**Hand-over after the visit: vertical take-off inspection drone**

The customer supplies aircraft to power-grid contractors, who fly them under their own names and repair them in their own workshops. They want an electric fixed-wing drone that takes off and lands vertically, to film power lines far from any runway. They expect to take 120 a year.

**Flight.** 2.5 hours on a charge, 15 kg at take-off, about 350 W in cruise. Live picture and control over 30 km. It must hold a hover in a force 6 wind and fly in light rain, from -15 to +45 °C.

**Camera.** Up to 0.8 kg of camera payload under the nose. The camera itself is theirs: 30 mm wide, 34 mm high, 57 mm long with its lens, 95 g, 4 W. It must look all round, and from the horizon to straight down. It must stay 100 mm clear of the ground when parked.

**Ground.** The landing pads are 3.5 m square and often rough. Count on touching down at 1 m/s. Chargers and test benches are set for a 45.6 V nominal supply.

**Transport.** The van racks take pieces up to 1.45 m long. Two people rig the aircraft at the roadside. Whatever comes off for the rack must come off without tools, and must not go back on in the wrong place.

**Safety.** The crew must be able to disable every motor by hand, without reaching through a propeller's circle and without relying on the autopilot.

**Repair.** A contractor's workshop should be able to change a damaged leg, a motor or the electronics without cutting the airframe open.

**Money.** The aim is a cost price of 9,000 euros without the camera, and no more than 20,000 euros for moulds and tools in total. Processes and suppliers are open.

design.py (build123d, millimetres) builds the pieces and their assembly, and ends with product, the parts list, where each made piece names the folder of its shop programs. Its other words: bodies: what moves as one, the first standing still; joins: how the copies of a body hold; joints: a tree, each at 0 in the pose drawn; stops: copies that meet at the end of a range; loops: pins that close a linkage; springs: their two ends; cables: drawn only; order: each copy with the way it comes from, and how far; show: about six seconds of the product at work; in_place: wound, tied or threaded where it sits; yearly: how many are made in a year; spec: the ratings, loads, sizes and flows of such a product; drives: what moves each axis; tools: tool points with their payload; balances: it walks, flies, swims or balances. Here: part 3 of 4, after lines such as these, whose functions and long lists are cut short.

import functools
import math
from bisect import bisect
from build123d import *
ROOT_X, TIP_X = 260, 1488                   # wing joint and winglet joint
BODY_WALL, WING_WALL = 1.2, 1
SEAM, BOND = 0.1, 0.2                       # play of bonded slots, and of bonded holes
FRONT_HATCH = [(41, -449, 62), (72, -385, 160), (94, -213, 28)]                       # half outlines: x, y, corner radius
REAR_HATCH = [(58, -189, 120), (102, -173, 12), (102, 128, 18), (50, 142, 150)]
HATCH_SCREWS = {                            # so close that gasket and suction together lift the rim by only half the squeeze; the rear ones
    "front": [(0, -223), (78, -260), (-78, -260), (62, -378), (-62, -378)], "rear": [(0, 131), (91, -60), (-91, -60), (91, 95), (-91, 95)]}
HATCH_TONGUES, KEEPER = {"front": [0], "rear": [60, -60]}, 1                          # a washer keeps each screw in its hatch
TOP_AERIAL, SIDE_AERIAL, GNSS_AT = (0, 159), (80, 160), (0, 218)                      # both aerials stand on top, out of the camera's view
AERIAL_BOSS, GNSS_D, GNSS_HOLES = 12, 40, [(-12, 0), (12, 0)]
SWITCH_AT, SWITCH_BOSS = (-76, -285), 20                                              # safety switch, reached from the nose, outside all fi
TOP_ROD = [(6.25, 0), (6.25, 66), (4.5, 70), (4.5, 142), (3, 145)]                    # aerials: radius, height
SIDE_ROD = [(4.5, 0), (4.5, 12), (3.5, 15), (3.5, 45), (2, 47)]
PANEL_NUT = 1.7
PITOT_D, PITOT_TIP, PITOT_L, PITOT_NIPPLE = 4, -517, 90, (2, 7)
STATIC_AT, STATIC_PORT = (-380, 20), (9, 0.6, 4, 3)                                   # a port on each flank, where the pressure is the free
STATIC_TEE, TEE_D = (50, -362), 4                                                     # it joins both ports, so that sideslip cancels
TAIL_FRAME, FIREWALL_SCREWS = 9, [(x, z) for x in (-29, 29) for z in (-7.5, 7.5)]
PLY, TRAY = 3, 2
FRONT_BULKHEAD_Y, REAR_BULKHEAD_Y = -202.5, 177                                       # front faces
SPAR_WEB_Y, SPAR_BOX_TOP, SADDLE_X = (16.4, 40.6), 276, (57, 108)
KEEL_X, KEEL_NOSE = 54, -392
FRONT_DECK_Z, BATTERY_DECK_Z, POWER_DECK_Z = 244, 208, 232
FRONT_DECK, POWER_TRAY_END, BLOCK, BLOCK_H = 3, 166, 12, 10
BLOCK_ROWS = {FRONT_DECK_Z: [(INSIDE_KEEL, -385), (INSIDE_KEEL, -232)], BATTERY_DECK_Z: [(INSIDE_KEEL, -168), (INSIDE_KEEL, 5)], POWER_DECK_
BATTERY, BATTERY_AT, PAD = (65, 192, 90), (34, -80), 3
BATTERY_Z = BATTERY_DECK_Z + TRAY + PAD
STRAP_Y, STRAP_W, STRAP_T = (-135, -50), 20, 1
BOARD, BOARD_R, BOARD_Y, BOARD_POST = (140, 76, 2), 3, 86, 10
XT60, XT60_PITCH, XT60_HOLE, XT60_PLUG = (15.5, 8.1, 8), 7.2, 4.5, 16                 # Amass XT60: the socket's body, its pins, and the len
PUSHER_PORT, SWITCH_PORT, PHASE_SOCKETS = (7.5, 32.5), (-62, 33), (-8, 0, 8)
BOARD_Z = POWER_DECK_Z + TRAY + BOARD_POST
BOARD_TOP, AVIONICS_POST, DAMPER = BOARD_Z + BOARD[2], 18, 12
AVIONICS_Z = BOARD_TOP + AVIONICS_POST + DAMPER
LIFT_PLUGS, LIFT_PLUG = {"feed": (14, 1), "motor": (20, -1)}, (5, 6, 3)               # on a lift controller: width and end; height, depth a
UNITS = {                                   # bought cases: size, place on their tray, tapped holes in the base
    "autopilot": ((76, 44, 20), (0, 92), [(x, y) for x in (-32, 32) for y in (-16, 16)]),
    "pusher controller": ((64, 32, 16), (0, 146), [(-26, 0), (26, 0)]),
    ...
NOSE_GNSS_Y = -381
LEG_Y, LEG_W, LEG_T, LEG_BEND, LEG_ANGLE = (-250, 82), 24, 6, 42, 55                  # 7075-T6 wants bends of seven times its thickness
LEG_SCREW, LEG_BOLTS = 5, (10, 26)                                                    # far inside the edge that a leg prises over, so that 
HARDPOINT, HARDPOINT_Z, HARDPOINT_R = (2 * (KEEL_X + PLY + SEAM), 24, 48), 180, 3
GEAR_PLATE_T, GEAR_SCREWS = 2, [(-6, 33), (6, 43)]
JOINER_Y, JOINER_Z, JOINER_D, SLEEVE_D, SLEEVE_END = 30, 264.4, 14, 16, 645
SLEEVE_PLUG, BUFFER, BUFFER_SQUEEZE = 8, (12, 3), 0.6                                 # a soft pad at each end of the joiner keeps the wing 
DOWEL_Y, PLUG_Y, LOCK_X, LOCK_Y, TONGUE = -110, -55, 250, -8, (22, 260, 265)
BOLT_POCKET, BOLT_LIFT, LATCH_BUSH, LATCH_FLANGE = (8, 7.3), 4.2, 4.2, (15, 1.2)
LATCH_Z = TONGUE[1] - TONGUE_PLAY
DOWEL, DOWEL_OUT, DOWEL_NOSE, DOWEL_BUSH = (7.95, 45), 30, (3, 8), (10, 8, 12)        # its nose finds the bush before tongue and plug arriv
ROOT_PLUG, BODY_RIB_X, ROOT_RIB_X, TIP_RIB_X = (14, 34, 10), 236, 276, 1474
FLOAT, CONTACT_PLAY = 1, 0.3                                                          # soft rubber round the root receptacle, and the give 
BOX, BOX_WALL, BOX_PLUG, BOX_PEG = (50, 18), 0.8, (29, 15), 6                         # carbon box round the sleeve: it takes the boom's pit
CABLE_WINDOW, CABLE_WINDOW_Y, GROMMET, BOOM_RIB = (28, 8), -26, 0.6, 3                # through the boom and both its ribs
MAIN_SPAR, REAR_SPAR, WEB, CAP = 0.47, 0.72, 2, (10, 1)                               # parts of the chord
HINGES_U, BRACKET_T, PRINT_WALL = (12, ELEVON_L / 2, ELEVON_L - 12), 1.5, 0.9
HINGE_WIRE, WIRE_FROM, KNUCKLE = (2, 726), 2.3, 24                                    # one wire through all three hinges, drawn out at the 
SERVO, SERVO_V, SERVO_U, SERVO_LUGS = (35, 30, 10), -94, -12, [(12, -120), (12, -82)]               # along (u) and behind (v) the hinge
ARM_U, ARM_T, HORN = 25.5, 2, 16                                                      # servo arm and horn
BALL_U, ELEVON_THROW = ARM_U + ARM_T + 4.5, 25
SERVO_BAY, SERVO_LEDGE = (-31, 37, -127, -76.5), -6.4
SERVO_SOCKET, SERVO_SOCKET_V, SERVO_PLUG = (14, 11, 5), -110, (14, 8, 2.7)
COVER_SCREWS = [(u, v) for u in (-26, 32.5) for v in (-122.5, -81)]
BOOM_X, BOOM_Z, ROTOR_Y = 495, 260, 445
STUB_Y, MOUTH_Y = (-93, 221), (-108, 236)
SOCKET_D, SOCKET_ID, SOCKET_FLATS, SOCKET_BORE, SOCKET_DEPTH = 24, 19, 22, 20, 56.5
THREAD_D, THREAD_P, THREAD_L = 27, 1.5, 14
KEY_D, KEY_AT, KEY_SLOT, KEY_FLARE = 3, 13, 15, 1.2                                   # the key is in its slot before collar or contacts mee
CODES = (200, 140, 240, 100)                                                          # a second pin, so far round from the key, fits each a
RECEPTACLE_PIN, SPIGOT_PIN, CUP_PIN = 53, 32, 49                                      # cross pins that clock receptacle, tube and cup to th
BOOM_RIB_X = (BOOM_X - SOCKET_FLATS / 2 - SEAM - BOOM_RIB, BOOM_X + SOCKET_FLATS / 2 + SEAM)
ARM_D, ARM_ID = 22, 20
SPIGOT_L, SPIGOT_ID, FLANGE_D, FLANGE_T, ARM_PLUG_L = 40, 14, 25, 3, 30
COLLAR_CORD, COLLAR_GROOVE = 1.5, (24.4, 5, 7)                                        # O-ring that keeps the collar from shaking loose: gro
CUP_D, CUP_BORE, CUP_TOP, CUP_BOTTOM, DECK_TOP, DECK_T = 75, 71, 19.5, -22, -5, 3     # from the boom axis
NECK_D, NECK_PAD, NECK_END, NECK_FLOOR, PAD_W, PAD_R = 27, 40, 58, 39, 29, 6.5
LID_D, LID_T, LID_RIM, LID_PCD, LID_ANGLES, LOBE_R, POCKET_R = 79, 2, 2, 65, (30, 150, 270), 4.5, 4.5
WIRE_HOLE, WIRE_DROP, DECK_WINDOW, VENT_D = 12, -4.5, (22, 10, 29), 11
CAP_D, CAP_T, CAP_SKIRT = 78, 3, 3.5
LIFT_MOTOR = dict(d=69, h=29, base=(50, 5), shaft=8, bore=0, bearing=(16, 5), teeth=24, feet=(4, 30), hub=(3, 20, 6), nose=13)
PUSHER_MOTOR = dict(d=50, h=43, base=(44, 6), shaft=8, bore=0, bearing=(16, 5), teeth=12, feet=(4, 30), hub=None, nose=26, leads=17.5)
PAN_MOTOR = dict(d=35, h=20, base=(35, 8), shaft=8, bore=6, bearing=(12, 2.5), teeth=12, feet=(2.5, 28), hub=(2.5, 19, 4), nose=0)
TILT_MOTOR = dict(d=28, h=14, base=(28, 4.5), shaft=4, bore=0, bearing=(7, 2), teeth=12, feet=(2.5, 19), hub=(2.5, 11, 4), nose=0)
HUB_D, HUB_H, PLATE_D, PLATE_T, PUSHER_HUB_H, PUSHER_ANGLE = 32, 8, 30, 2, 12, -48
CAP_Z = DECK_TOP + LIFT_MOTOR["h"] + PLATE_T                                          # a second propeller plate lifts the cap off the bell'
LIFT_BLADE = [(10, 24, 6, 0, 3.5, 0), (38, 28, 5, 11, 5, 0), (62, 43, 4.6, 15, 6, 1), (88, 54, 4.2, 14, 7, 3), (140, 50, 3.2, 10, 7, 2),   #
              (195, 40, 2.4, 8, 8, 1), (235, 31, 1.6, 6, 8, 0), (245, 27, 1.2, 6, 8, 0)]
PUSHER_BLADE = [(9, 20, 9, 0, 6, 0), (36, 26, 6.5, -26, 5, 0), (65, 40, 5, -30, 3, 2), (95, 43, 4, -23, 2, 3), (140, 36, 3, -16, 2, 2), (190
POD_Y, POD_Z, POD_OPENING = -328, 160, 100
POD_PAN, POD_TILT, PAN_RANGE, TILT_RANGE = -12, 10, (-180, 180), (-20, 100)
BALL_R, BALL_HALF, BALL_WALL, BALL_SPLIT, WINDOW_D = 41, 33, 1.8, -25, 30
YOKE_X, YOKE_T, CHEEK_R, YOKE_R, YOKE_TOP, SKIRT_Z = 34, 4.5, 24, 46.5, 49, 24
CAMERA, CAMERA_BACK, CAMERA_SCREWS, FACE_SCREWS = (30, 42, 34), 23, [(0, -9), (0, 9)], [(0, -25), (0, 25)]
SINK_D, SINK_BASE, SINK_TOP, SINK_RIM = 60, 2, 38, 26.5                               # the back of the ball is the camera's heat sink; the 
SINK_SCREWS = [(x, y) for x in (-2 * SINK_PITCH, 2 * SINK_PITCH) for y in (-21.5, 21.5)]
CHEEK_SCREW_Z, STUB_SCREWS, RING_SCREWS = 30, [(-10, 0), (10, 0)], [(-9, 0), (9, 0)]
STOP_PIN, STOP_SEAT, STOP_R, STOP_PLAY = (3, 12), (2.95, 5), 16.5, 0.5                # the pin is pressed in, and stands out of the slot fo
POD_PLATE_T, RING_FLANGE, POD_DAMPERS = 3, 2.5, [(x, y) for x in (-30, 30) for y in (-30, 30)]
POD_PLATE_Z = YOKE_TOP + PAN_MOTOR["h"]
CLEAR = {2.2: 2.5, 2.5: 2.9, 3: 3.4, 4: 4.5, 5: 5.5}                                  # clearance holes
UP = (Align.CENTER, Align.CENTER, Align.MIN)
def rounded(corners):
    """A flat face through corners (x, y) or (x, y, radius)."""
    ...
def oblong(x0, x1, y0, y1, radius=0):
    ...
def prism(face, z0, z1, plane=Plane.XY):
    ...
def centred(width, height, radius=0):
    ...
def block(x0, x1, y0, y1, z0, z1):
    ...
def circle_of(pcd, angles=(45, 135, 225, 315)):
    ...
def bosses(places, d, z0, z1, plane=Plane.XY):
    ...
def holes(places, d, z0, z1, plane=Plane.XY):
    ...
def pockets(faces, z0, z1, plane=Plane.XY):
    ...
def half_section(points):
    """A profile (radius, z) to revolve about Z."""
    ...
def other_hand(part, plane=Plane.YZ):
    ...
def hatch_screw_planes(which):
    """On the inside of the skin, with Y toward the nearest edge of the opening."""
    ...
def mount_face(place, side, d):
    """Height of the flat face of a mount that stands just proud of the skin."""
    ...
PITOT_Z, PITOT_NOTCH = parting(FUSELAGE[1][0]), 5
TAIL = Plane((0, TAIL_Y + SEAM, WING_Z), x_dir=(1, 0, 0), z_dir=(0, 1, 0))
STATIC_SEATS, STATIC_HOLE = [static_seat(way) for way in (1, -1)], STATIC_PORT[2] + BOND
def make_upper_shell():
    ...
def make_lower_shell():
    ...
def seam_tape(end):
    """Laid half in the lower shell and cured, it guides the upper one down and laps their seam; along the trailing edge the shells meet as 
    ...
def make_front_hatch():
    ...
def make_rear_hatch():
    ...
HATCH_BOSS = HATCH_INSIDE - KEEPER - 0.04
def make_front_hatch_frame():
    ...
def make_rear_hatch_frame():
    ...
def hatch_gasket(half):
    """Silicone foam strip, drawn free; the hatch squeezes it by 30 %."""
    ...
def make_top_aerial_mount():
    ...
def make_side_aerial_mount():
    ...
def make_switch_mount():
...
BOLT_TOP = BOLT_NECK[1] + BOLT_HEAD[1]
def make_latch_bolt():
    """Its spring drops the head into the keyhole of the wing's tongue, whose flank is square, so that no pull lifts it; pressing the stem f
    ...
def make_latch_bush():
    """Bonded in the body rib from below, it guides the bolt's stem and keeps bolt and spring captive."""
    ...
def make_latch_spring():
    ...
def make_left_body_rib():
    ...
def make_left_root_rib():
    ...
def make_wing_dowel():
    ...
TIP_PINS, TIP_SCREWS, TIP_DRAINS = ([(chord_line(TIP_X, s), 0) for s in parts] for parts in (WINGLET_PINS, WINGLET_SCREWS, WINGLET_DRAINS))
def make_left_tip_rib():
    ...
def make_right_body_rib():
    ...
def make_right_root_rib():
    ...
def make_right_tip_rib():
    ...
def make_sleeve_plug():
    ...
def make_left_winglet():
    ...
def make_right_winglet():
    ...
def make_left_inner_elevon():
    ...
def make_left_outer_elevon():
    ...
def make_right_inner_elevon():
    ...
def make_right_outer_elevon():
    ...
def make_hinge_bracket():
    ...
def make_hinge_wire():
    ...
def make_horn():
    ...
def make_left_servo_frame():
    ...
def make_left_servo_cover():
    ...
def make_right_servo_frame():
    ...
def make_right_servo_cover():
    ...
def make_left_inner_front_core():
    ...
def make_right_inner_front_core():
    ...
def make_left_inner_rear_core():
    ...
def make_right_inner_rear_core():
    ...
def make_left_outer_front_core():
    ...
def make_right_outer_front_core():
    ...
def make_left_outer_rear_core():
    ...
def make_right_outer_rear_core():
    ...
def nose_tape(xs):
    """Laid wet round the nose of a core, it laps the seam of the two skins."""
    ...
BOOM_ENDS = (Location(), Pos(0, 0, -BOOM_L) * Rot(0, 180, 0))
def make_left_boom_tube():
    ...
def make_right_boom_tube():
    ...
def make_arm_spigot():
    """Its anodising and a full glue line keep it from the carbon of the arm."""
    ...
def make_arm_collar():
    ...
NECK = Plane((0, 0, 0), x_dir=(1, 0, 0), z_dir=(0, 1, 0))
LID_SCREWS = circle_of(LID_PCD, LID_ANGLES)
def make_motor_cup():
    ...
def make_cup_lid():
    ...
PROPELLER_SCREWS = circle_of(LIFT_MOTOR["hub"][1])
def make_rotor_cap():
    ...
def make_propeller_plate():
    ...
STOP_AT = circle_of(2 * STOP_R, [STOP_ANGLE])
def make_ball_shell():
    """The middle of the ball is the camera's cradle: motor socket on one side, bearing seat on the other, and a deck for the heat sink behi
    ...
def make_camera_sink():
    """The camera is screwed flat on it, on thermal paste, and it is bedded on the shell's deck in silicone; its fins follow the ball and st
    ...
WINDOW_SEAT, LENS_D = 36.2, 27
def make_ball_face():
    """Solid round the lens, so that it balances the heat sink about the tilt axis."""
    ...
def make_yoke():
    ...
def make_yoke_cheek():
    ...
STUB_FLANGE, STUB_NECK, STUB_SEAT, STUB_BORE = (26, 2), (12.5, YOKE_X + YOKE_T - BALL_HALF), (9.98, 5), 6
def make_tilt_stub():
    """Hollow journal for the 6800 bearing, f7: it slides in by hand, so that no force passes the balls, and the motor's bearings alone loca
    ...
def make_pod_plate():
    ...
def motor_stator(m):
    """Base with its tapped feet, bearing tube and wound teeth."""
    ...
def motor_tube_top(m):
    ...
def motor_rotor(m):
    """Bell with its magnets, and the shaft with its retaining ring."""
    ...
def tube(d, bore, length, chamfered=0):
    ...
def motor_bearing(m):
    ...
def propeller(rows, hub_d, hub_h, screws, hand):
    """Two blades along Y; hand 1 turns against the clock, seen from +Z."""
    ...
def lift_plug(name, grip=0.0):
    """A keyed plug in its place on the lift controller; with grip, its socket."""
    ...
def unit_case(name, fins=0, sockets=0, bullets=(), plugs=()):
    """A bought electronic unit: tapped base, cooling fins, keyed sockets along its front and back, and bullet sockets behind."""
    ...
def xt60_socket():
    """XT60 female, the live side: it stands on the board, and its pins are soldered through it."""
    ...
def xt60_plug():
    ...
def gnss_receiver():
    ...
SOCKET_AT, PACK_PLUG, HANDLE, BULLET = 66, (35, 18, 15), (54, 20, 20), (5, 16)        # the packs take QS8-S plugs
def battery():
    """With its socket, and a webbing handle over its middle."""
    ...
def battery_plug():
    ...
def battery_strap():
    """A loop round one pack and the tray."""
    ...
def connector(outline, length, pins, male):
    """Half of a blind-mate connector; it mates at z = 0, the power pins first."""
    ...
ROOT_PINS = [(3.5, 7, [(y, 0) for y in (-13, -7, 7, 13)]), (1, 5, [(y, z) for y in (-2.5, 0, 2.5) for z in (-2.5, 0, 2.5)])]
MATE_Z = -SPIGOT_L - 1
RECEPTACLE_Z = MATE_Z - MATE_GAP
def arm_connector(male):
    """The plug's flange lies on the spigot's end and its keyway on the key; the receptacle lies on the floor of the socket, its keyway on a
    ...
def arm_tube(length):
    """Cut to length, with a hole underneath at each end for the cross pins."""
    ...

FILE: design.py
def liner(outside, inside, length):
    with BuildPart() as piece:
        extrude(outside - inside, length)
    return piece.part


def wrapped_bush():
    outside, bore, length = DOWEL_BUSH
    with BuildPart() as bush:
        revolve(half_section([(bore / 2 + 0.2, 0), (outside / 2 - 0.2, 0), (outside / 2, 0.6), (outside / 2, length - 0.6), (outside / 2 - 0.2, length), (bore / 2 + 0.2, length),
                              (bore / 2, length - 0.2), (bore / 2, 0.2)]), Axis.Z)
    return bush.part


def servo_socket():
    """Its mouth is at z = 0."""
    with BuildPart() as socket:
        extrude(centred(*SERVO_SOCKET[1:]), -SERVO_SOCKET[0])
        pockets([centred(SERVO_PLUG[1] - 0.04, SERVO_PLUG[2])], -8, 0)
    return socket.part


SWITCH_POLES = (-2.4, 2.4)


def toggle_switch():
    """The panel's face is at z = 0; its bush is M6 x 0.75."""
    with BuildPart() as switch:
        add([block(-6.3, 6.3, -5, 5, -13, -2.5), *(block(-5, 5, y - 0.4, y + 0.4, -18, -13) for y in SWITCH_POLES)])
        revolve(half_section([(0, -2.5), (3, -2.5), (3, 5), (1.35, 5), (1.6, 15, 1.5), (0, 15)]), Axis.Z)
    return switch.part


def servo_case():
    with BuildPart() as case:
        add(block(SERVO_U, SERVO_U + SERVO[0], SERVO_V - 22, SERVO_V + 8, -SERVO[2] / 2, SERVO[2] / 2))
        add([prism(oblong(u - 5, u + 5, v - 4.2, v + 4.2, 1), -1, 1) for u, v in SERVO_LUGS])
        holes(SERVO_LUGS, CLEAR[2.2], -1, 1)
        holes([(SERVO_V, 0)], 5.05, SERVO_U + SERVO[0] - 6, SERVO_U + SERVO[0], Plane.YZ)
    return case.part


def servo_arm():
    """The splined output with its aluminium arm."""
    with BuildPart() as arm:
        add(prism(rounded([(-4, -4, 3.6), (HORN + 3, -3, 2.8), (HORN + 3, 3, 2.8), (-4, 4, 3.6)]), 0, ARM_T))
        bosses([(0, 0)], 5, SERVO_U + SERVO[0] - 5.95 - ARM_U, 0)
        holes([(HORN, 0)], 2, 0, ARM_T)
    return arm.part


BALL_STAND, LINK_L, ROD_L = BALL_U - ARM_U - ARM_T, 16, 80


def ball_stud():
    with BuildPart() as stud:
        with Locations((0, 0, BALL_STAND)):
            Sphere(2.4)
        bosses([(0, 0)], 2, -ARM_T - 1, BALL_STAND)
        extrude(rounded(circle_of(4.6, range(0, 360, 60))), 1.5)
    return stud.part


def ball_socket():
    with BuildPart() as link:
        Cylinder(3.7, 3)
        bosses([(0, 0)], 5, 3, LINK_L, Plane.YZ)
        Sphere(2.45, mode=Mode.SUBTRACT)
        holes([(0, 0)], 3, 6, LINK_L, Plane.YZ)
    return link.part


def aerial(profile):
    """SMA, 1/4-36."""
    with BuildPart() as rod:
        revolve(half_section([(0, 7), (3.175, 7), (3.175, 0), *profile, (0, profile[-1][1])]), Axis.Z)
    return rod.part


def sma_jack():
    with BuildPart() as jack:
        bosses([(0, 0)], 8.6, -5, -2.5)
        bosses([(0, 0)], 6.35, -2.5, PANEL_NUT + 6)
        bosses([(0, 0)], 4, -10, -5)
    return jack.part


def thumb_screw():
    """M3 x 8; its neck lifts the knurled head clear of the hatch."""
    with BuildPart() as piece:
        revolve(half_section([(0, -8), (1.14, -8), (1.5, -7.64), (1.5, 0), (3, 0), (3, 2.5), (5, 2.5), (5, 6.5), (0, 6.5)]), Axis.Z)
    return piece.part


def panel_nut(d):
    with BuildPart() as nut:
        with BuildSketch():
            RegularPolygon(4, 6, major_radius=False)
            Circle(d / 2, mode=Mode.SUBTRACT)
        extrude(amount=PANEL_NUT)
    return nut.part


def pitot():
    """Total pressure goes down the middle to the nipple."""
    (d, stand), r = PITOT_NIPPLE, PITOT_D / 2
    with BuildPart() as probe:
        revolve(half_section([(0.6, 0), (1.2, 0), (r, 3), (r, PITOT_L - stand), (d / 2, PITOT_L - stand), (d / 2, PITOT_L), (0.6, PITOT_L)]), Axis.Z)
    return probe.part


def static_port():
    """Its thin head lies on the skin at z = 0."""
    (head, rise, shank, length), (d, stand) = STATIC_PORT, PITOT_NIPPLE
    with BuildPart() as port:
        revolve(half_section([(0.5, rise), (head / 2 - 2, rise), (head / 2, 0.2), (head / 2, 0), (shank / 2, 0), (shank / 2, -length), (d / 2, -length), (d / 2, -length - stand), (0.5, -length - stand)]), Axis.Z)
    return port.part


def hose_tee():
    """Its run lies along X, and its branch toward +Y."""
    (d, reach), half = PITOT_NIPPLE, TEE_D / 2
    with BuildPart() as tee:
        Box(TEE_D, TEE_D, TEE_D)
        bosses([(0, 0)], d, -reach, reach, Plane.YZ)
        bosses([(0, 0)], d, -reach, -half, Plane.XZ)
        holes([(0, 0)], 1.2, -reach, reach, Plane.YZ)
        holes([(0, 0)], 1, -reach, 0, Plane.XZ)
    return tee.part


def camera():
    width, length, height = CAMERA
    with BuildPart() as module:
        add(prism(oblong(-width / 2, width / 2, -height / 2, height / 2, 3), -CAMERA_BACK, length - CAMERA_BACK, Plane.XZ))
        bosses([(0, 0)], LENS_D, 0, WINDOW_SEAT - 2, Plane.XZ)
        holes([(0, 0)], 21, WINDOW_SEAT - 3.5, WINDOW_SEAT, Plane.XZ)
        holes(CAMERA_SCREWS, 2.5, -CAMERA_BACK, 5 - CAMERA_BACK, Plane.XZ)
    return module.part


def slip_ring_stator():
    with BuildPart() as ring:
        with BuildSketch():
            SlotOverall(25, 12.5)
        extrude(amount=RING_FLANGE)
        Cylinder(6.25, 16, align=UP)
        holes([(0, 0)], 6, 0, 12)
        holes(RING_SCREWS, CLEAR[2.5], 0, RING_FLANGE)
    return ring.part


def damper():
    with BuildPart() as mount:
        revolve(half_section([(0, -4), (1.5, -4), (1.5, 0), (5, 0), (5, 1.5), (4, DAMPER / 2), (5, DAMPER - 1.5), (5, DAMPER), (1.5, DAMPER), (1.5, DAMPER - 6), (0, DAMPER - 6)]), Axis.Z)
    return mount.part


def standoff(length, depth, stud=0):
    """Hexagon standoff M3, female-female, or with a stud below."""
    with BuildPart() as post:
        Cylinder(0.59 * 5.5, length, align=UP)
        chamfer(post.edges().filter_by(GeomType.CIRCLE), 0.08 * 5.5)
        with BuildSketch():
            RegularPolygon(5.5 / 2, 6, major_radius=False, rotation=30)
        extrude(amount=length, mode=Mode.INTERSECT)
        holes([(0, 0)], 3, length - depth, length)
        if stud:
            bosses([(0, 0)], 3, -stud, 0)
        else:
            holes([(0, 0)], 3, 0, depth)
    return post.part

def lock_nut():
    with BuildPart() as nut:
        with BuildSketch():
            RegularPolygon(6.5, 6, major_radius=False)
        extrude(amount=6.8)
        bosses([(0, 0)], 12.2, 6.8, 9.2)
        holes([(0, 0)], 8, 0, 9.2)
    return nut.part


def thin_nut():
    with BuildPart() as nut:
        Cylinder(3.2, 1.5, align=UP)
        chamfer(nut.edges().filter_by(GeomType.CIRCLE), 0.4)
        with BuildSketch():
            RegularPolygon(5.5 / 2, 6, major_radius=False)
            Circle(1.5, mode=Mode.SUBTRACT)
        extrude(amount=1.5, mode=Mode.INTERSECT)
    return nut.part


def pushrod():
    with BuildPart() as rod:
        bosses([(0, 0)], 3, -ROD_L, 0)
        chamfer(rod.edges().sort_by(Axis.Z)[0], 0.35)
    return rod.part


def insert(d, length):
    with BuildPart() as piece:
        bosses([(0, 0)], d + 1, -length, 0)
        holes([(0, 0)], d, -length, 0)
    return piece.part


HEADS = {("ISO7380", 2.5): (4.7, 1.4), ("ISO7380", 3): (5.7, 1.65), ("ISO7380", 4): (7.6, 2.2), ("ISO7380", 5): (9.5, 2.75), ("TAPPING", 2.2): (4.2, 1.83)}


@functools.cache
def screw(kind, d, length):
    head, height = HEADS[kind, d]
    crown = [(head / 2, height * 0.2), (head * 0.42, height * 0.6), (head * 0.26, height)]
    tip = (0.2, 0.8 * d) if kind == "TAPPING" else (0.38 * d, 0.12 * d)
    with BuildPart() as piece:
        revolve(half_section([(0, -length), (tip[0], -length), (d / 2, tip[1] - length), (d / 2, 0), (head / 2, 0), *crown, (0, height)]), Axis.Z)
        pockets([rounded(circle_of(d * 0.72, range(0, 360, 60)))], height * 0.42, height)
    return piece.part


# ---------------------------------------------------------------- places; left comes before right
HOME, OVER = Location(), Rot(180, 0, 0)
WAYS = (1, -1)


def facing(origin, z_dir, x_dir=(1, 0, 0)):
    return Plane(origin, x_dir=x_dir, z_dir=z_dir).location


def upright(y):
    """A former whose front face stands at y."""
    return Pos(0, y + PLY) * Plane.XZ.location


def pair(*places, flat=None):
    """Places on the left, then their twins on the right; a flat piece of this thickness is turned over."""
    flip = lambda v: Vector(-v.X, v.Y, v.Z)
    return [*places, *(facing(flip(p.origin + p.z_dir * (flat or 0)), flip(p.z_dir) * (1 if flat is None else -1), flip(p.x_dir)) for p in map(Plane, places))]


def spots(places, z, under=False, frames=(HOME,)):
    """Places for screws whose heads bear at z, from above or from under."""
    return [frame * Pos(x, y, z) * (OVER if under else HOME) for frame in frames for x, y in places]


ACROSS = Plane.YZ.location
HINGES = pair(HINGE.location)
SOCKETS = [facing((way * BOOM_X, MOUTH_Y[0], BOOM_Z), (0, -1, 0)) * end for end in BOOM_ENDS for way in WAYS]      # front left, front right, rear left, rear right
CUPS = [Pos(way * BOOM_X, (2 * k - 1) * ROTOR_Y, BOOM_Z) * Rot(0, 0, 180 * k) for k in (0, 1) for way in WAYS]
ROTORS, HANDS = ("front left rotor", "front right rotor", "rear left rotor", "rear right rotor"), (-1, 1, 1, -1)      # diagonal rotors turn the same way
ARM_L = [ROTOR_Y - NECK_FLOOR - abs(y) - FLANGE_T for y in MOUTH_Y]
LIFT_MOTORS = [cup * Pos(0, 0, DECK_TOP) for cup in CUPS]
PUSHER = TAIL.location
PUSHER_HUB = PUSHER * Pos(0, 0, PUSHER_MOTOR["h"])
POD = Pos(0, POD_Y, POD_Z)
YOKE = POD * Rot(0, 0, POD_PAN)
BALL, CHEEKS = YOKE * Rot(POD_TILT, 0, 0), (YOKE, YOKE * Rot(0, 0, 180))
PAN, SINK = POD * Pos(0, 0, POD_PLATE_Z) * OVER, BALL * facing((0, 0, 0), (0, 1, 0))
TILT = facing((YOKE_X, 0, 0), (-1, 0, 0), (0, 1, 0))
POD_TOP = POD_Z + POD_PLATE_Z + POD_PLATE_T
BACK = Plane.XZ.location
BLOCKS = [place for z in BLOCK_ROWS for place in spots(block_places(z), z)]
TRAY_TOPS = {FRONT_DECK_Z: FRONT_DECK_Z + FRONT_DECK, BATTERY_DECK_Z: BATTERY_DECK_Z + TRAY, POWER_DECK_Z: POWER_DECK_Z + TRAY}
DECK_Z, POWER_Z = TRAY_TOPS[FRONT_DECK_Z], TRAY_TOPS[POWER_DECK_Z]
PACKS = [Pos(way * BATTERY_AT[0], BATTERY_AT[1], BATTERY_Z) for way in WAYS]
HATCH_SEATS = [seat.location for which in HATCH_SCREWS for seat in hatch_screw_planes(which)]
AERIALS = [Pos(*at, mount_face(at, 1, AERIAL_BOSS)) for at in (TOP_AERIAL, SIDE_AERIAL)]
TAIL_GNSS = Pos(*GNSS_AT, mount_face(GNSS_AT, 1, GNSS_D))
ROOT_PLUGS = pair(Pos(ROOT_X, PLUG_Y, JOINER_Z) * ACROSS)
ROOT_PLUG_FACE = centred(*ROOT_PLUG[1:])
HARDPOINTS = [Pos(0, y, HARDPOINT_Z) for y in LEG_Y]
GEAR_PLATES = [place * Pos(HARDPOINT[0] / 2, 0) * ACROSS for place in HARDPOINTS]
MOTOR_PLUGS = [Pos(x, BOARD_Y + y, BOARD_TOP) * Rot(0, 0, angle) for (x, y), angle in MOTOR_SOCKETS]
TEE = Pos(*STATIC_TEE, DECK_Z + TEE_D / 2)
SWITCH = Pos(*SWITCH_AT, mount_face(SWITCH_AT, -1, SWITCH_BOSS)) * OVER
PHASE_PLUGS = [(x, UNITS["pusher controller"][1][1] + UNITS["pusher controller"][0][1] / 2, POWER_Z + UNITS["pusher controller"][0][2] / 2) for x in PHASE_SOCKETS]
BUFFER_X = SLEEVE_END - SLEEVE_PLUG - BUFFER[1]
JOINER_END = BUFFER_X + BUFFER_SQUEEZE
LATCHES, SPRING_Z = pair(Pos(LOCK_X, LOCK_Y, LATCH_Z)), BOLT_TOP - BOLT_POCKET[1]
TIP = rib_plane(TIP_X).location
GROMMET_L = BOOM_RIB + 2
GROMMET_X = (BOOM_RIB_X[0], BOOM_RIB_X[1] + BOOM_RIB - GROMMET_L)


def spanwise(x, y=JOINER_Y):
    return Pos(x, y, JOINER_Z) * ACROSS


def on_hinge(u, v=0, z=0, x_dir=(0, 1, 0)):
    """A place whose Z runs outboard along the elevon's hinge."""
    return HINGE.location * facing((u, v, z), (1, 0, 0), x_dir)


def radial(frame, angle, z, start):
    """A place whose Z runs outward from a socket's axis."""
    return frame * Rot(0, 0, angle) * Pos(start, 0, z) * ACROSS


def bearing_places(m):
    return [Pos(0, 0, 2), Pos(0, 0, motor_tube_top(m) - m["bearing"][1])]


if __name__ == "__main__":
    m3x6, m3x8, m4x8 = screw("ISO7380", 3, 6), screw("ISO7380", 3, 8), screw("ISO7380", 4, 8)
    m2_5x6, m2_5x8, tapping = screw("ISO7380", 2.5, 6), screw("ISO7380", 2.5, 8), screw("TAPPING", 2.2, 6.5)
    lift_stator, lift_rotor, lift_bearing = motor_stator(LIFT_MOTOR), motor_rotor(LIFT_MOTOR), motor_bearing(LIFT_MOTOR)
    lift_propeller = {hand: propeller(LIFT_BLADE, HUB_D, HUB_H, PROPELLER_SCREWS, hand) for hand in WAYS}
    root_socket, root_plug = (connector(ROOT_PLUG_FACE, ROOT_PLUG[0], ROOT_PINS, male) for male in (False, True))
    arm_socket, arm_plug, short_pin = arm_connector(False), arm_connector(True), tube(KEY_D, 0, 4, 0.3)
    assembly = Compound(children=[
        HOME * make_lower_shell(),  # Lower shell-1
        HOME * make_upper_shell(),  # Upper shell-1
        HOME * seam_tape(0),  # Left front tape-1
        HOME * other_hand(seam_tape(0)),  # Right front tape-1
        HOME * seam_tape(-1),  # Left rear tape-1
        HOME * other_hand(seam_tape(-1)),  # Right rear tape-1
        HOME * make_front_hatch(),  # Front hatch-1
        HOME * make_rear_hatch(),  # Rear hatch-1
        HOME * make_front_hatch_frame(),  # Front hatch frame-1
        HOME * make_rear_hatch_frame(),  # Rear hatch frame-1
        HOME * hatch_gasket(FRONT_HATCH),  # Front hatch gasket-1
        HOME * hatch_gasket(REAR_HATCH),  # Rear hatch gasket-1
        *[place * piece for piece in [insert(3, 6)] for place in spots([(0, 0)], HATCH_BOSS, frames=HATCH_SEATS)],  # Hatch insert
        *[place * piece for piece in [tube(7, 3, KEEPER)] for place in spots([(0, 0)], HATCH_BOSS, frames=HATCH_SEATS)],  # Screw keeper
        *[place * piece for piece in [tube(7, 3.2, 0.5)] for place in spots([(0, 0)], BODY_WALL, frames=HATCH_SEATS)],  # Sealing washer
        *[place * m3x8 for place in spots([(0, 0)], BODY_WALL + 0.5, frames=HATCH_SEATS[:5])],  # Hatch screw
        *[place * piece for piece in [thumb_screw()] for place in spots([(0, 0)], BODY_WALL + 0.5, frames=HATCH_SEATS[5:])],  # Thumb screw
        HOME * make_tail_frame(),  # Tail frame-1
        HOME * make_tail_cowl(),  # Tail cowl-1
        *[seat.location * tapping for seat in COWL_SEATS],  # Cowl screw
        HOME * make_pitot_mount(),  # Pitot mount-1
        upright(FRONT_BULKHEAD_Y) * make_front_bulkhead(),  # Front bulkhead-1
        upright(SPAR_WEB_Y[0]) * make_front_spar_web(),  # Front spar web-1
        upright(SPAR_WEB_Y[1]) * make_rear_spar_web(),  # Rear spar web-1
        upright(REAR_BULKHEAD_Y) * make_rear_bulkhead(),  # Rear bulkhead-1
        PUSHER * Pos(0, 0, -PLY) * make_firewall(),  # Firewall-1
        *[place * piece for piece in [insert(3, 6)] for place in spots(FIREWALL_SCREWS, -PLY, frames=[PUSHER])],  # Firewall insert
        *[place * m3x8 for place in spots(FIREWALL_SCREWS, 0, frames=[PUSHER])],  # Firewall screw
        *[place * piece for piece in [make_keel()] for place in pair(Pos(KEEL_X, 0) * ACROSS, flat=PLY)],  # Keel
        *[place * piece for piece in [make_sleeve_saddle()] for place in pair(*map(spanwise, SADDLE_X), flat=PLY)],  # Sleeve saddle
        spanwise(BOND - ROOT_X) * tube(SLEEVE_D, JOINER_D, 2 * (ROOT_X - BOND)),  # Centre sleeve-1
        spanwise(-JOINER_END) * tube(JOINER_D - SEAM, 0, 2 * JOINER_END, 1),  # Wing joiner-1
        HOME * make_left_body_rib(),  # Left body rib-1
        HOME * make_right_body_rib(),  # Right body rib-1
        *[place * root_socket for place in ROOT_PLUGS],  # Root receptacle
        *[place * Pos(0, 0, -ROOT_PLUG[0]) * piece for piece in [liner(centred(*(size + 2 * FLOAT for size in ROOT_PLUG[1:])), ROOT_PLUG_FACE, ROOT_PLUG[0] - BOND)] for place in ROOT_PLUGS],  # Float mount
        *[place * piece for piece in [wrapped_bush()] for place in pair(spanwise(ROOT_X - BOND - DOWEL_BUSH[2], DOWEL_Y))],  # Dowel bush
        *[place * piece for piece in [make_latch_bolt()] for place in LATCHES],  # Latch bolt
        *[place * piece for piece in [make_latch_spring()] for place in spots([(0, 0)], SPRING_Z, frames=LATCHES)],  # Latch spring
        *[place * piece for piece in [make_latch_bush()] for place in LATCHES],  # Latch bush
        *[place * piece for piece in [make_tray_block()] for place in BLOCKS],  # Tray block
        *[place * piece for piece in [insert(3, 6)] for place in BLOCKS],  # Tray insert
        *[place * m3x8 for place in (p for z, top in TRAY_TOPS.items() for p in spots(block_places(z), top))],  # Tray screw
        Pos(0, 0, FRONT_DECK_Z) * make_front_deck(),  # Front deck-1
        Pos(0, 0, BATTERY_DECK_Z) * make_battery_tray(),  # Battery tray-1
        Pos(0, 0, POWER_DECK_Z) * make_power_tray(),  # Power tray-1
        Pos(0, 0, AVIONICS_Z) * make_avionics_tray(),  # Avionics tray-1
        *[place * piece for piece in [make_battery_pad()] for place in spots([(0, 0)], -PAD, frames=PACKS)],  # Battery pad
        *[place * piece for piece in [battery()] for place in PACKS],  # Battery
        *[place * piece for piece in [battery_strap()] for place in spots([(0, y - BATTERY_AT[1]) for y in STRAP_Y], 0, frames=PACKS)],  # Battery strap
        *[place * piece for piece in [battery_plug()] for place in spots([(0, SOCKET_AT)], BATTERY[2] + 1.5, frames=PACKS)],  # Battery plug
        Pos(0, BOARD_Y, BOARD_Z) * make_power_board(),  # Power board-1
        *[place * piece for piece in [standoff(BOARD_POST, BOARD_POST / 2)] for place in spots(BOARD_POSTS, POWER_Z)],  # Board standoff
        *[place * piece for piece in [xt60_socket()] for place in MOTOR_PLUGS],  # Feeder socket
        *[place * piece for piece in [xt60_plug()] for place in spots([(0, 0)], XT60[2], frames=MOTOR_PLUGS)],  # Feeder plug
        *[place * m3x6 for place in spots(POWER_UNIT_SCREWS, POWER_DECK_Z, True)],  # Power tray screw
        *[place * piece for piece in [standoff(AVIONICS_POST, 8, 6)] for place in spots(BOARD_POSTS, BOARD_TOP)],  # Avionics post
        *[place * piece for piece in [damper()] for place in spots(BOARD_POSTS, BOARD_TOP + AVIONICS_POST)],  # Avionics damper
        *[place * m3x6 for place in spots(BOARD_POSTS, AVIONICS_Z + TRAY)],  # Avionics damper screw
        Pos(*UNITS["autopilot"][1], AVIONICS_Z + TRAY) * unit_case("autopilot", 0, 6),  # Autopilot-1
        *[place * m3x6 for place in spots(unit_places("autopilot"), AVIONICS_Z, True)],  # Autopilot screw
        Pos(*UNITS["pusher controller"][1], POWER_Z) * unit_case("pusher controller", 12, 0, PHASE_SOCKETS),  # Pusher controller-1
        *[facing(at, (0, 1, 0)) * Pos(0, 0, -BULLET[1] / 2) * piece for piece in [tube(BULLET[0], 0, BULLET[1], 0.5)] for at in PHASE_PLUGS],  # Phase plug
        Pos(*UNITS["radio"][1], DECK_Z) * unit_case("radio", 14, 4),  # Radio-1
        Pos(*UNITS["gimbal controller"][1], DECK_Z) * unit_case("gimbal controller", 0, 2),  # Gimbal controller-1
        Pos(*UNITS["airspeed sensor"][1], DECK_Z) * unit_case("airspeed sensor", 0, 1),  # Airspeed sensor-1
        *[place * m3x8 for place in spots(FRONT_UNIT_SCREWS, FRONT_DECK_Z, True)],  # Front deck screw
        *[place * piece for piece in [gnss_receiver()] for place in (Pos(0, NOSE_GNSS_Y, DECK_Z), TAIL_GNSS)],  # GNSS receiver
        HOME * make_gnss_mount(),  # GNSS mount-1
        *[place * m3x8 for place in spots(GNSS_HOLES, -2.5, True, [TAIL_GNSS])],  # GNSS screw
        HOME * make_top_aerial_mount(),  # Top aerial mount-1
        HOME * make_side_aerial_mount(),  # Side aerial mount-1
        HOME * make_switch_mount(),  # Switch mount-1
        SWITCH * toggle_switch(),  # Safety switch-1
        SWITCH * panel_nut(6),  # Switch nut-1
        *[place * piece for piece in [sma_jack()] for place in AERIALS],  # Aerial jack
        *[place * piece for piece in [panel_nut(6.35)] for place in AERIALS],  # Aerial nut
        AERIALS[0] * Pos(0, 0, PANEL_NUT) * aerial(TOP_ROD),  # Top aerial-1
        AERIALS[1] * Pos(0, 0, PANEL_NUT) * aerial(SIDE_ROD),  # Side aerial-1
        facing((0, PITOT_TIP, PITOT_Z), (0, 1, 0)) * pitot(),  # Pitot-1
        *[seat.location * piece for piece in [static_port()] for seat in STATIC_SEATS],  # Static port
        TEE * hose_tee(),  # Static tee-1
        *[place * piece for piece in [make_hardpoint()] for place in HARDPOINTS],  # Hardpoint
        *[place * piece for piece in [make_gear_plate()] for place in pair(*GEAR_PLATES, flat=GEAR_PLATE_T)],  # Gear plate
        *[place * piece for piece in [screw("ISO7380", 4, 10)] for place in pair(*spots(GEAR_SCREWS, GEAR_PLATE_T, frames=GEAR_PLATES))],  # Gear screw
        *[place * piece for piece in [make_leg()] for place in (Pos(0, y) * Rot(0, 0, turn) for y in LEG_Y for turn in (0, 180))],  # Leg
        *[place * piece for piece in [screw("ISO7380", LEG_SCREW, 16)] for place in spots(HARDPOINT_BOLTS, HARDPOINT_Z - LEG_T, True, [Pos(0, y) for y in LEG_Y])],  # Leg screw
        PUSHER * motor_stator(PUSHER_MOTOR),  # Pusher stator-1
        PUSHER * motor_rotor(PUSHER_MOTOR),  # Pusher rotor-1
        *[place * piece for piece in [motor_bearing(PUSHER_MOTOR)] for place in (PUSHER * p for p in bearing_places(PUSHER_MOTOR))],  # Pusher motor bearing
        *[place * m4x8 for place in spots(circle_of(PUSHER_MOTOR["feet"][1]), -PLY, True, [PUSHER])],  # Pusher screw
        PUSHER_HUB * Rot(0, 0, PUSHER_ANGLE) * propeller(PUSHER_BLADE, HUB_D, PUSHER_HUB_H, None, 1),  # Pusher propeller-1
        PUSHER_HUB * Pos(0, 0, PUSHER_HUB_H) * tube(16, 8.4, 1.6),  # Pusher washer-1
        PUSHER_HUB * Pos(0, 0, PUSHER_HUB_H + 1.6) * lock_nut(),  # Pusher nut-1
        HOME * make_left_lower_skin(),  # Left lower skin-1
        HOME * make_right_lower_skin(),  # Right lower skin-1
        HOME * make_left_upper_skin(),  # Left upper skin-1
        HOME * make_right_upper_skin(),  # Right upper skin-1
        HOME * make_left_root_rib(),  # Left root rib-1
        HOME * make_right_root_rib(),  # Right root rib-1
        HOME * make_left_tip_rib(),  # Left tip rib-1
        HOME * make_right_tip_rib(),  # Right tip rib-1
        HOME * make_left_spar_root(),  # Left spar root-1
        HOME * make_right_spar_root(),  # Right spar root-1
        HOME * make_left_inner_front_core(),  # Left inner front core-1
        HOME * make_right_inner_front_core(),  # Right inner front core-1
        HOME * make_left_inner_rear_core(),  # Left inner rear core-1
        HOME * make_right_inner_rear_core(),  # Right inner rear core-1
        HOME * make_left_outer_front_core(),  # Left outer front core-1
        HOME * make_right_outer_front_core(),  # Right outer front core-1
        HOME * make_left_outer_rear_core(),  # Left outer rear core-1
        HOME * make_right_outer_rear_core(),  # Right outer rear core-1
        HOME * nose_tape(BOX_X),  # Left inner tape-1
        HOME * other_hand(nose_tape(BOX_X)),  # Right inner tape-1
        HOME * nose_tape(PANEL_X),  # Left outer tape-1
        HOME * other_hand(nose_tape(PANEL_X)),  # Right outer tape-1
        *[place * piece for piece in [liner(centred(*BOX, 1.5), centred(*(size - 2 * BOX_WALL for size in BOX), 0.7), BOX_X[1] - BOX_X[0])] for place in pair(spanwise(BOX_X[0], BOX_BACK - BOX[0] / 2))],  # Torsion box
        *[place * piece for piece in [make_box_plug()] for place in pair(spanwise(BOOM_RIB_X[0] - SEAM, BOX_PLUG_AT[0]))],  # Box plug
        *[place * piece for piece in [make_inner_boom_rib()] for place in pair(rib_plane(BOOM_RIB_X[0]).location, flat=BOOM_RIB)],  # Inner boom rib
        *[place * piece for piece in [make_outer_boom_rib()] for place in pair(rib_plane(BOOM_RIB_X[1]).location, flat=BOOM_RIB)],  # Outer boom rib
        *[place * piece for piece in [liner(cable_window(0.05), cable_window(GROMMET), GROMMET_L)] for place in pair(*(rib_plane(x).location for x in GROMMET_X), flat=GROMMET_L)],  # Rib grommet
        *[place * piece for piece in [make_main_spar_web()] for place in pair(SPAR_LINE.location * Pos(0, PLY / 2) * BACK, flat=PLY)],  # Main spar web
        *[place * piece for piece in [make_rear_spar()] for place in pair(REAR_LINE.location * Pos(0, WEB / 2) * BACK, flat=WEB)],  # Rear spar
        *[place * piece for piece in [make_hinge_block()] for place in pair(*(REAR_LINE.location * Pos(u, -WEB / 2 - SEAM) * BACK for u in BRACKETS_U))],  # Hinge block
        *[place * piece for piece in [Box(CAP_L, *CAP)] for place in pair(cap_place(-1), cap_place(1))],  # Spar cap
        *[place * piece for piece in [tube(SLEEVE_D, JOINER_D, SLEEVE_END - ROOT_X - BOND)] for place in pair(spanwise(ROOT_X + BOND))],  # Wing sleeve
        *[place * piece for piece in [make_sleeve_plug()] for place in pair(spanwise(SLEEVE_END - SLEEVE_PLUG))],  # Sleeve plug
        *[place * piece for piece in [tube(BUFFER[0], 0, BUFFER[1])] for place in pair(spanwise(BUFFER_X))],  # Joiner buffer
        *[place * piece for piece in [make_wing_dowel()] for place in pair(spanwise(ROOT_X + DOWEL[1] - DOWEL_OUT, DOWEL_Y) * OVER)],  # Wing dowel
        *[place * root_plug for place in ROOT_PLUGS],  # Root plug
        HOME * make_left_winglet(),  # Left winglet-1
        HOME * make_right_winglet(),  # Right winglet-1
        *[place * piece for piece in [tube(3, 0, 20, 0.3)] for place in pair(*spots(TIP_PINS, -12, frames=[TIP]))],  # Winglet pin
        *[place * piece for piece in [insert(4, 8)] for place in pair(*spots(TIP_SCREWS, 0, frames=[TIP]))],  # Winglet insert
        *[place * piece for piece in [screw("ISO7380", 4, 12)] for place in pair(*spots(TIP_SCREWS, 6, frames=[TIP]))],  # Winglet screw
        HINGES[0] * make_left_inner_elevon(),  # Left inner elevon-1
        HINGES[1] * make_right_inner_elevon(),  # Right inner elevon-1
        HINGES[0] * make_left_outer_elevon(),  # Left outer elevon-1
        HINGES[1] * make_right_outer_elevon(),  # Right outer elevon-1
        *[place * piece for piece in [make_hinge_bracket()] for place in pair(*(on_hinge(u - BRACKET_T / 2) for u in HINGES_U), flat=BRACKET_T)],  # Hinge bracket
        *[place * piece for piece in [make_hinge_wire()] for place in pair(on_hinge(WIRE_FROM))],  # Hinge wire
        *[place * piece for piece in [make_horn()] for place in pair(on_hinge(ARM_U), flat=ARM_T)],  # Horn
        HINGES[0] * make_left_servo_frame(),  # Left servo frame-1
        HINGES[1] * make_right_servo_frame(),  # Right servo frame-1
        HINGES[0] * make_left_servo_cover(),  # Left servo cover-1
        HINGES[1] * make_right_servo_cover(),  # Right servo cover-1
        *[place * piece for piece in [servo_case()] for place in pair(HINGE.location, flat=0)],  # Servo
        *[place * piece for piece in [servo_arm()] for place in pair(on_hinge(ARM_U, SERVO_V, 0, (0, 0, -1)))],  # Servo arm
        *[place * piece for piece in [servo_socket()] for place in pair(on_hinge(SERVO_BAY[0], SERVO_SOCKET_V))],  # Servo socket
        *[place * piece for piece in [prism(centred(*SERVO_PLUG[1:]), -8, SERVO_PLUG[0] - 8)] for place in pair(on_hinge(SERVO_BAY[0], SERVO_SOCKET_V))],  # Servo plug
        *[place * tapping for place in pair(*spots(SERVO_LUGS, -1, True, HINGES[:1]))],  # Servo screw
        *[place * tapping for place in pair(*spots(COVER_SCREWS, SERVO_LEDGE - 1.2, True, HINGES[:1]))],  # Servo cover screw
        *[place * piece for piece in [ball_stud()] for place in pair(*(on_hinge(ARM_U + ARM_T, v, -HORN) for v in (SERVO_V, 0)))],  # Link ball
        *[place * piece for piece in [ball_socket()] for place in pair(*(on_hinge(BALL_U, v, -HORN, (0, way, 0)) for v, way in ((SERVO_V, 1), (0, -1))))],  # Link socket
        *[place * piece for piece in [pushrod()] for place in pair(HINGE.location * facing((BALL_U, (SERVO_V + ROD_L) / 2, -HORN), (0, 1, 0)))],  # Pushrod
        *[place * piece for piece in [thin_nut()] for place in pair(*(HINGE.location * facing((BALL_U, v + way * LINK_L, -HORN), (0, way, 0)) for v, way in ((SERVO_V, 1), (0, -1))))],  # Link nut
        SOCKETS[0] * make_left_boom_tube(),  # Left boom tube-1
        SOCKETS[1] * make_right_boom_tube(),  # Right boom tube-1
        *[place * arm_socket for place in spots([(0, 0)], RECEPTACLE_Z, frames=SOCKETS)],  # Arm receptacle
        *[place * arm_plug for place in spots([(0, 0)], MATE_Z, frames=SOCKETS)],  # Arm plug
        *[place * piece for piece in [make_arm_spigot()] for place in SOCKETS],  # Arm spigot

        *[radial(socket, 0, -KEY_AT, SPIGOT_ID / 2 - 1) * piece for piece in [tube(KEY_D, 0, 6, 0.3)] for socket in SOCKETS],  # Key pin
        *[radial(socket, code, -KEY_AT, SPIGOT_ID / 2) * piece for piece in [tube(KEY_D, 0, 5, 0.3)] for socket, code in zip(SOCKETS, CODES)],  # Code pin
        *[radial(socket, 0, -RECEPTACLE_PIN, SOCKET_FLATS / 2 - 4) * short_pin for socket in SOCKETS],  # Receptacle pin
        *[radial(socket, 270, SPIGOT_PIN, ARM_D / 2 - 4) * short_pin for socket in SOCKETS],  # Spigot pin
        *[place * short_pin for place in spots([(0, CUP_PIN)], -NECK_D / 2, frames=CUPS)],  # Cup pin
        *[place * piece for piece in [make_arm_collar()] for place in SOCKETS],  # Arm collar
        *[place * piece for piece in [Torus((ARM_D + COLLAR_CORD) / 2, COLLAR_CORD / 2)] for place in spots([(0, 0)], sum(COLLAR_GROOVE[1:]) / 2, frames=SOCKETS)],  # Collar ring
        *[place * piece for piece in [arm_tube(ARM_L[0])] for place in spots([(0, 0)], FLANGE_T, frames=SOCKETS[:2])],  # Front arm
        *[place * piece for piece in [arm_tube(ARM_L[1])] for place in spots([(0, 0)], FLANGE_T, frames=SOCKETS[2:])],  # Rear arm
        *[place * piece for piece in [make_motor_cup()] for place in CUPS],  # Motor cup
        *[place * piece for piece in [tube(WIRE_HOLE, WIRE_HOLE - 2, 3)] for place in spots([(0, -WIRE_DROP)], NECK_FLOOR - 3, frames=[cup * NECK.location for cup in CUPS])],  # Cable bush
        *[place * piece for piece in [make_cup_lid()] for place in spots([(0, 0)], CUP_BOTTOM, frames=CUPS)],  # Cup lid
        *[place * m3x8 for place in spots(LID_SCREWS, CUP_BOTTOM - LID_T, True, CUPS)],  # Lid screw
        *[place * piece for piece in [unit_case("lift controller", 8, plugs=LIFT_PLUGS)] for place in spots([(0, 0)], CUP_BOTTOM, frames=CUPS)],  # Lift controller
        *[place * piece for piece in [lift_plug("feed")] for place in spots([(0, 0)], CUP_BOTTOM, frames=CUPS)],  # Controller plug
        *[place * piece for piece in [lift_plug("motor")] for place in spots([(0, 0)], CUP_BOTTOM, frames=CUPS)],  # Lift motor plug
        *[place * m3x6 for place in spots(UNITS["lift controller"][2], CUP_BOTTOM - LID_T, True, CUPS)],  # Controller screw
        *[place * lift_stator for place in LIFT_MOTORS],  # Lift stator
        *[place * lift_rotor for place in LIFT_MOTORS],  # Lift rotor
        *[place * lift_bearing for place in (motor * p for motor in LIFT_MOTORS for p in bearing_places(LIFT_MOTOR))],  # Lift motor bearing
        *[place * m4x8 for place in spots(circle_of(LIFT_MOTOR["feet"][1]), -DECK_T, True, LIFT_MOTORS)],  # Lift motor screw
        *[place * piece for piece in [make_rotor_cap()] for place in spots([(0, 0)], CAP_Z, frames=CUPS)],  # Rotor cap
        *[place * piece for piece in [lift_propeller[-1]] for place in spots([(0, 0)], CAP_Z + CAP_T, frames=[CUPS[0], CUPS[3]])],  # Clockwise propeller
        *[place * piece for piece in [lift_propeller[1]] for place in spots([(0, 0)], CAP_Z + CAP_T, frames=CUPS[1:3])],  # Anticlockwise propeller
        *[place * piece for piece in [make_propeller_plate()] for place in (cup * Pos(0, 0, z) for cup in CUPS for z in (CAP_Z - PLATE_T, CAP_Z + CAP_T + HUB_H))],  # Propeller plate
        *[place * piece for piece in [screw("ISO7380", 3, 20)] for place in spots(PROPELLER_SCREWS, CAP_Z + CAP_T + HUB_H + PLATE_T, frames=CUPS)],  # Propeller screw
        POD * Pos(0, 0, POD_PLATE_Z) * make_pod_plate(),  # Pod plate-1
        *[place * piece for piece in [damper()] for place in spots(POD_SCREWS, POD_TOP)],  # Pod damper
        *[place * m3x8 for place in spots(POD_SCREWS, DECK_Z)],  # Pod damper screw
        Pos(0, POD_Y, POD_TOP) * slip_ring_stator(),  # Slip ring stator-1
        Pos(0, POD_Y, POD_TOP - 12) * tube(5.9, 3.5, 23.9),  # Slip ring rotor-1
        *[place * piece for piece in [screw("ISO7380", 2.5, 5)] for place in spots(RING_SCREWS, POD_TOP + RING_FLANGE, frames=[Pos(0, POD_Y)])],  # Slip ring screw
        PAN * motor_stator(PAN_MOTOR),  # Pan stator-1
        PAN * Rot(0, 0, -POD_PAN) * motor_rotor(PAN_MOTOR),  # Pan rotor-1
        *[place * piece for piece in [motor_bearing(PAN_MOTOR)] for place in (PAN * p for p in bearing_places(PAN_MOTOR))],  # Pan motor bearing
        *[place * m2_5x8 for place in spots(circle_of(PAN_MOTOR["feet"][1]), -POD_PLATE_T, True, [PAN])],  # Pan motor screw
        YOKE * make_yoke(),  # Yoke-1
        *[place * m2_5x8 for place in spots(circle_of(PAN_MOTOR["hub"][1]), YOKE_TOP - YOKE_T, True, [YOKE])],  # Yoke screw
        *[place * piece for piece in [make_yoke_cheek()] for place in CHEEKS],  # Yoke cheek
        *[place * tapping for place in (p * Pos(YOKE_X + YOKE_T + 2, 0, CHEEK_SCREW_Z) * ACROSS for p in CHEEKS)],  # Cheek screw
        YOKE * TILT * motor_stator(TILT_MOTOR),  # Tilt stator-1
        BALL * TILT * motor_rotor(TILT_MOTOR),  # Tilt rotor-1
        *[place * piece for piece in [motor_bearing(TILT_MOTOR)] for place in (YOKE * TILT * p for p in bearing_places(TILT_MOTOR))],  # Tilt motor bearing
        *[place * m2_5x8 for place in spots(circle_of(TILT_MOTOR["feet"][1]), -YOKE_T, True, [YOKE * TILT])],  # Tilt motor screw
        *[place * m2_5x6 for place in spots(circle_of(TILT_MOTOR["hub"][1]), TILT_MOTOR["h"] + 2.5, False, [BALL * TILT])],  # Cradle screw
        YOKE * Pos(-YOKE_X - YOKE_T, 0) * ACROSS * make_tilt_stub(),  # Tilt stub-1
        *[place * tapping for place in spots(STUB_SCREWS, -YOKE_X - YOKE_T - STUB_FLANGE[1], True, [YOKE * ACROSS])],  # Stub screw
        YOKE * Pos(-YOKE_X - YOKE_T - STUB_FLANGE[1], 0) * ACROSS * tube(STUB_BORE, 5, 12),  # Stub bush-1
        YOKE * Pos(-BALL_HALF, 0) * ACROSS * tube(12.9, 10, 5),  # Tilt bearing inner ring-1
        YOKE * Pos(-BALL_HALF, 0) * ACROSS * tube(19, 13.4, 5, 0.3),  # Tilt bearing outer ring-1
        BALL * make_ball_shell(),  # Ball shell-1
        BALL * Pos(STOP_SEAT[1] - BALL_HALF - STOP_PIN[1], *STOP_AT[0]) * ACROSS * tube(STOP_PIN[0], 0, STOP_PIN[1], 0.3),  # Tilt stop pin-1
        BALL * make_ball_face(),  # Ball face-1
        *[place * tapping for place in spots(FACE_SCREWS, -BALL_SPLIT - 2, True, [BALL * BACK])],  # Ball screw
        BALL * BACK * Pos(0, 0, WINDOW_SEAT) * tube(WINDOW_D, 0, 1.5),  # Window-1
        BALL * camera(),  # Camera-1
        SINK * make_camera_sink(),  # Camera sink-1
        *[place * m2_5x6 for place in spots(CAMERA_SCREWS, CAMERA_BACK + SINK_BASE, frames=[SINK])],  # Camera screw
        *[place * tapping for place in spots(SINK_SCREWS, CAMERA_BACK + SINK_BASE, frames=[SINK])],  # Sink screw
    ])


# ---------------------------------------------------------------- the product
WHITE, RED, BLACK, GREY = "#e4e4e4 paint", "#a80f14 paint", "#1c1c1e paint", "#c4c4c4 paint"
ANODISED, CARBON, BARE = "#232325 anodised", "#1a1a1c plastic", "aluminium"
PITCH = {2: 0.4, 2.5: 0.45, 3: 0.5, 4: 0.7, 5: 0.8, 6: 0.75, 6.35: 0.706, 8: 1.25, THREAD_D: THREAD_P}
ABOVE, BELOW, AHEAD, BEHIND, LEFT, RIGHT = (0, 0, 1), (0, 0, -1), (0, -1, 0), (0, 1, 0), (1, 0, 0), (-1, 0, 0)
SIDES, LATCH_NAMES = ("Left", "Right"), ("left latch", "right latch")
SERVO_NAME = "wing servo 30 x 10 x 35, steel gears, 7.4 V 2 A, with 16 mm arm"
TAPES, CORES = ("front tape", "rear tape"), ("inner front core", "inner rear core", "outer front core", "outer rear core")


def made(material, finish, *names, **more):
    return {name: {"folder": name.lower().replace(" ", "_"), "material": material, "finish": finish, **more} for name in names}


def handed(*names):
    return [f"{side} {name}" for name in names for side in SIDES]


def bought(description, material, finish, grams, *threads, **more):
    return {"bought": description, "material": material, "finish": finish, "grams": grams, **more, **({"threads": sum(threads, [])} if threads else {})}


def standard(size, *names):
    """Fasteners are stainless, grade A2; those that go into metal have a locking patch on the thread."""
    grade = {"material": "stainless steel 304", "finish": "stainless steel"} if size.startswith(("ISO", "TAPPING", "ROD")) else {}
    return {name: {"bought": size, **grade} for name in names}


def thread(d, z0, z1, places=((0, 0),), male=False, frame=HOME):
    return [{"male": male, "d": d, "pitch": PITCH[d], "from": point(frame, x, y, z0), "to": point(frame, x, y, z1)} for x, y in places]


def point(frame, *local):
    return [round(v, 3) for v in (frame * Pos(*local)).position]


def heading(frame, *local):
    return [round(v, 5) for v in Vector(*local).transform(Matrix(frame.wrapped.Transformation()), is_direction=True)]


def motor(name, description, m, grams, finish):
    hub = thread(m["hub"][0], m["h"], m["h"] - m["hub"][2], circle_of(m["hub"][1])) if m["hub"] else thread(m["shaft"], m["h"] + m["nose"], m["h"] + 10, male=True)
    return {f"{name} stator": bought(description, "aluminium", finish, grams[0], thread(m["feet"][0], 0, m["base"][1], circle_of(m["feet"][1]))),
            f"{name} rotor": bought(description, "steel", finish, grams[1], hub), f"{name} motor bearing": bought(description, "steel", "steel", grams[2])}


def unit(name, description, finish, grams):
    return {name.capitalize(): bought(description, "aluminium", finish, grams, thread(3, 0, 6, UNITS[name][2]))}


def copies(name, count=1, k=0):
    """The k-th set of so many copies."""
    return [f"{name}-{k * count + n + 1}" for n in range(count)]


def one(name, k=0):
    return f"{name}-{k + 1}"


def bond(names, *others, how="glue"):
    """Toughened epoxy on abraded faces; retaining compound for the bearing, silicone for window and bushes, rubber cement for the float mounts, their own adhesive for gaskets and buffers."""
    return [[name, other, how] for name in ([names] if isinstance(names, str) else names) for other in others]


def put(names, way=ABOVE, travel=40):
    return {"put": [names] if isinstance(names, str) else names, "from": list(way), "travel": travel}


def first(*names):
    return {"put": list(names)}


def fit(name, steps, way, travel):
    """A group is built aside, then put in."""
    return [{"group": name, "steps": steps}, put("@" + name, way, travel)]


def whole_motor(name, k=0):
    return [one(f"{name} stator", k), *copies(f"{name} motor bearing", 2, k), one(f"{name} rotor", k)]


def body_joins():
    # "press" on an insert: it is knurled, and melted into the plastic with a hot tip
    # "press" on a plug: its sprung contacts hold it, and a hand pulls it out
    # "tie" on a battery strap: it closes by hook and loop
    shells = "Lower shell-1", "Upper shell-1"
    frames = ["Front bulkhead-1", "Front spar web-1", "Rear spar web-1", "Rear bulkhead-1", "Left body rib-1", "Right body rib-1", "Tail frame-1", *map(one, handed(*TAPES))]
    return [*bond(*shells), *bond(frames, *shells), *bond(copies("Keel", 2), shells[0], *frames[:4], *copies("Hardpoint", 2)),
            *(join for k in (0, 1) for join in bond([*copies("Tray block", 12)[k::2], *copies("Gear plate", 2, k)], one("Keel", k))),
            *([one("Tray insert", k), one("Tray block", k), "press"] for k in range(12)),
            *bond(copies("Sleeve saddle", 4), "Front spar web-1", "Rear spar web-1", "Centre sleeve-1"), *bond(frames[4:6], "Centre sleeve-1", "Front spar web-1", "Rear spar web-1"),
            *bond(["Front hatch frame-1", "Rear hatch frame-1", "GNSS mount-1", "Top aerial mount-1", "Side aerial mount-1"], shells[1]), *bond("Switch mount-1", shells[0]),
            *bond("Front hatch gasket-1", "Front hatch frame-1"), *bond("Rear hatch gasket-1", "Rear hatch frame-1"),
            *([one("Hatch insert", k), f"{end.capitalize()} hatch frame-1", "press"] for k, end in enumerate(end for end in HATCH_SCREWS for _ in HATCH_SCREWS[end])),
            *bond(copies("Static port", 2), shells[0]), *bond("Static tee-1", "Front deck-1"),
            *bond(copies("Feeder socket", 5), "Power board-1", how="solder"), *([one("Feeder plug", k), one("Feeder socket", k), "press"] for k in range(5)),
            *bond("Pitot mount-1", "Pitot-1", shells[0]), *bond(copies("Firewall insert", 4), "Tail frame-1", how="press"), *bond(copies("Phase plug", 3), "Pusher controller-1", how="press"),
            *bond(copies("Battery pad", 2), "Battery tray-1"), *([one("Battery plug", k), one("Battery", k), "press"] for k in (0, 1)),
            *(join for k in range(4) for join in bond(one("Battery strap", k), one("Battery", k // 2), "Battery tray-1", how="tie")),
            *bond("Window-1", "Ball face-1"), *bond("Stub bush-1", "Tilt stub-1"), *bond("Slip ring rotor-1", "Pan rotor-1"), *bond("Tilt bearing outer ring-1", "Ball shell-1"),
            ["Tilt stop pin-1", "Ball shell-1", "press"]]
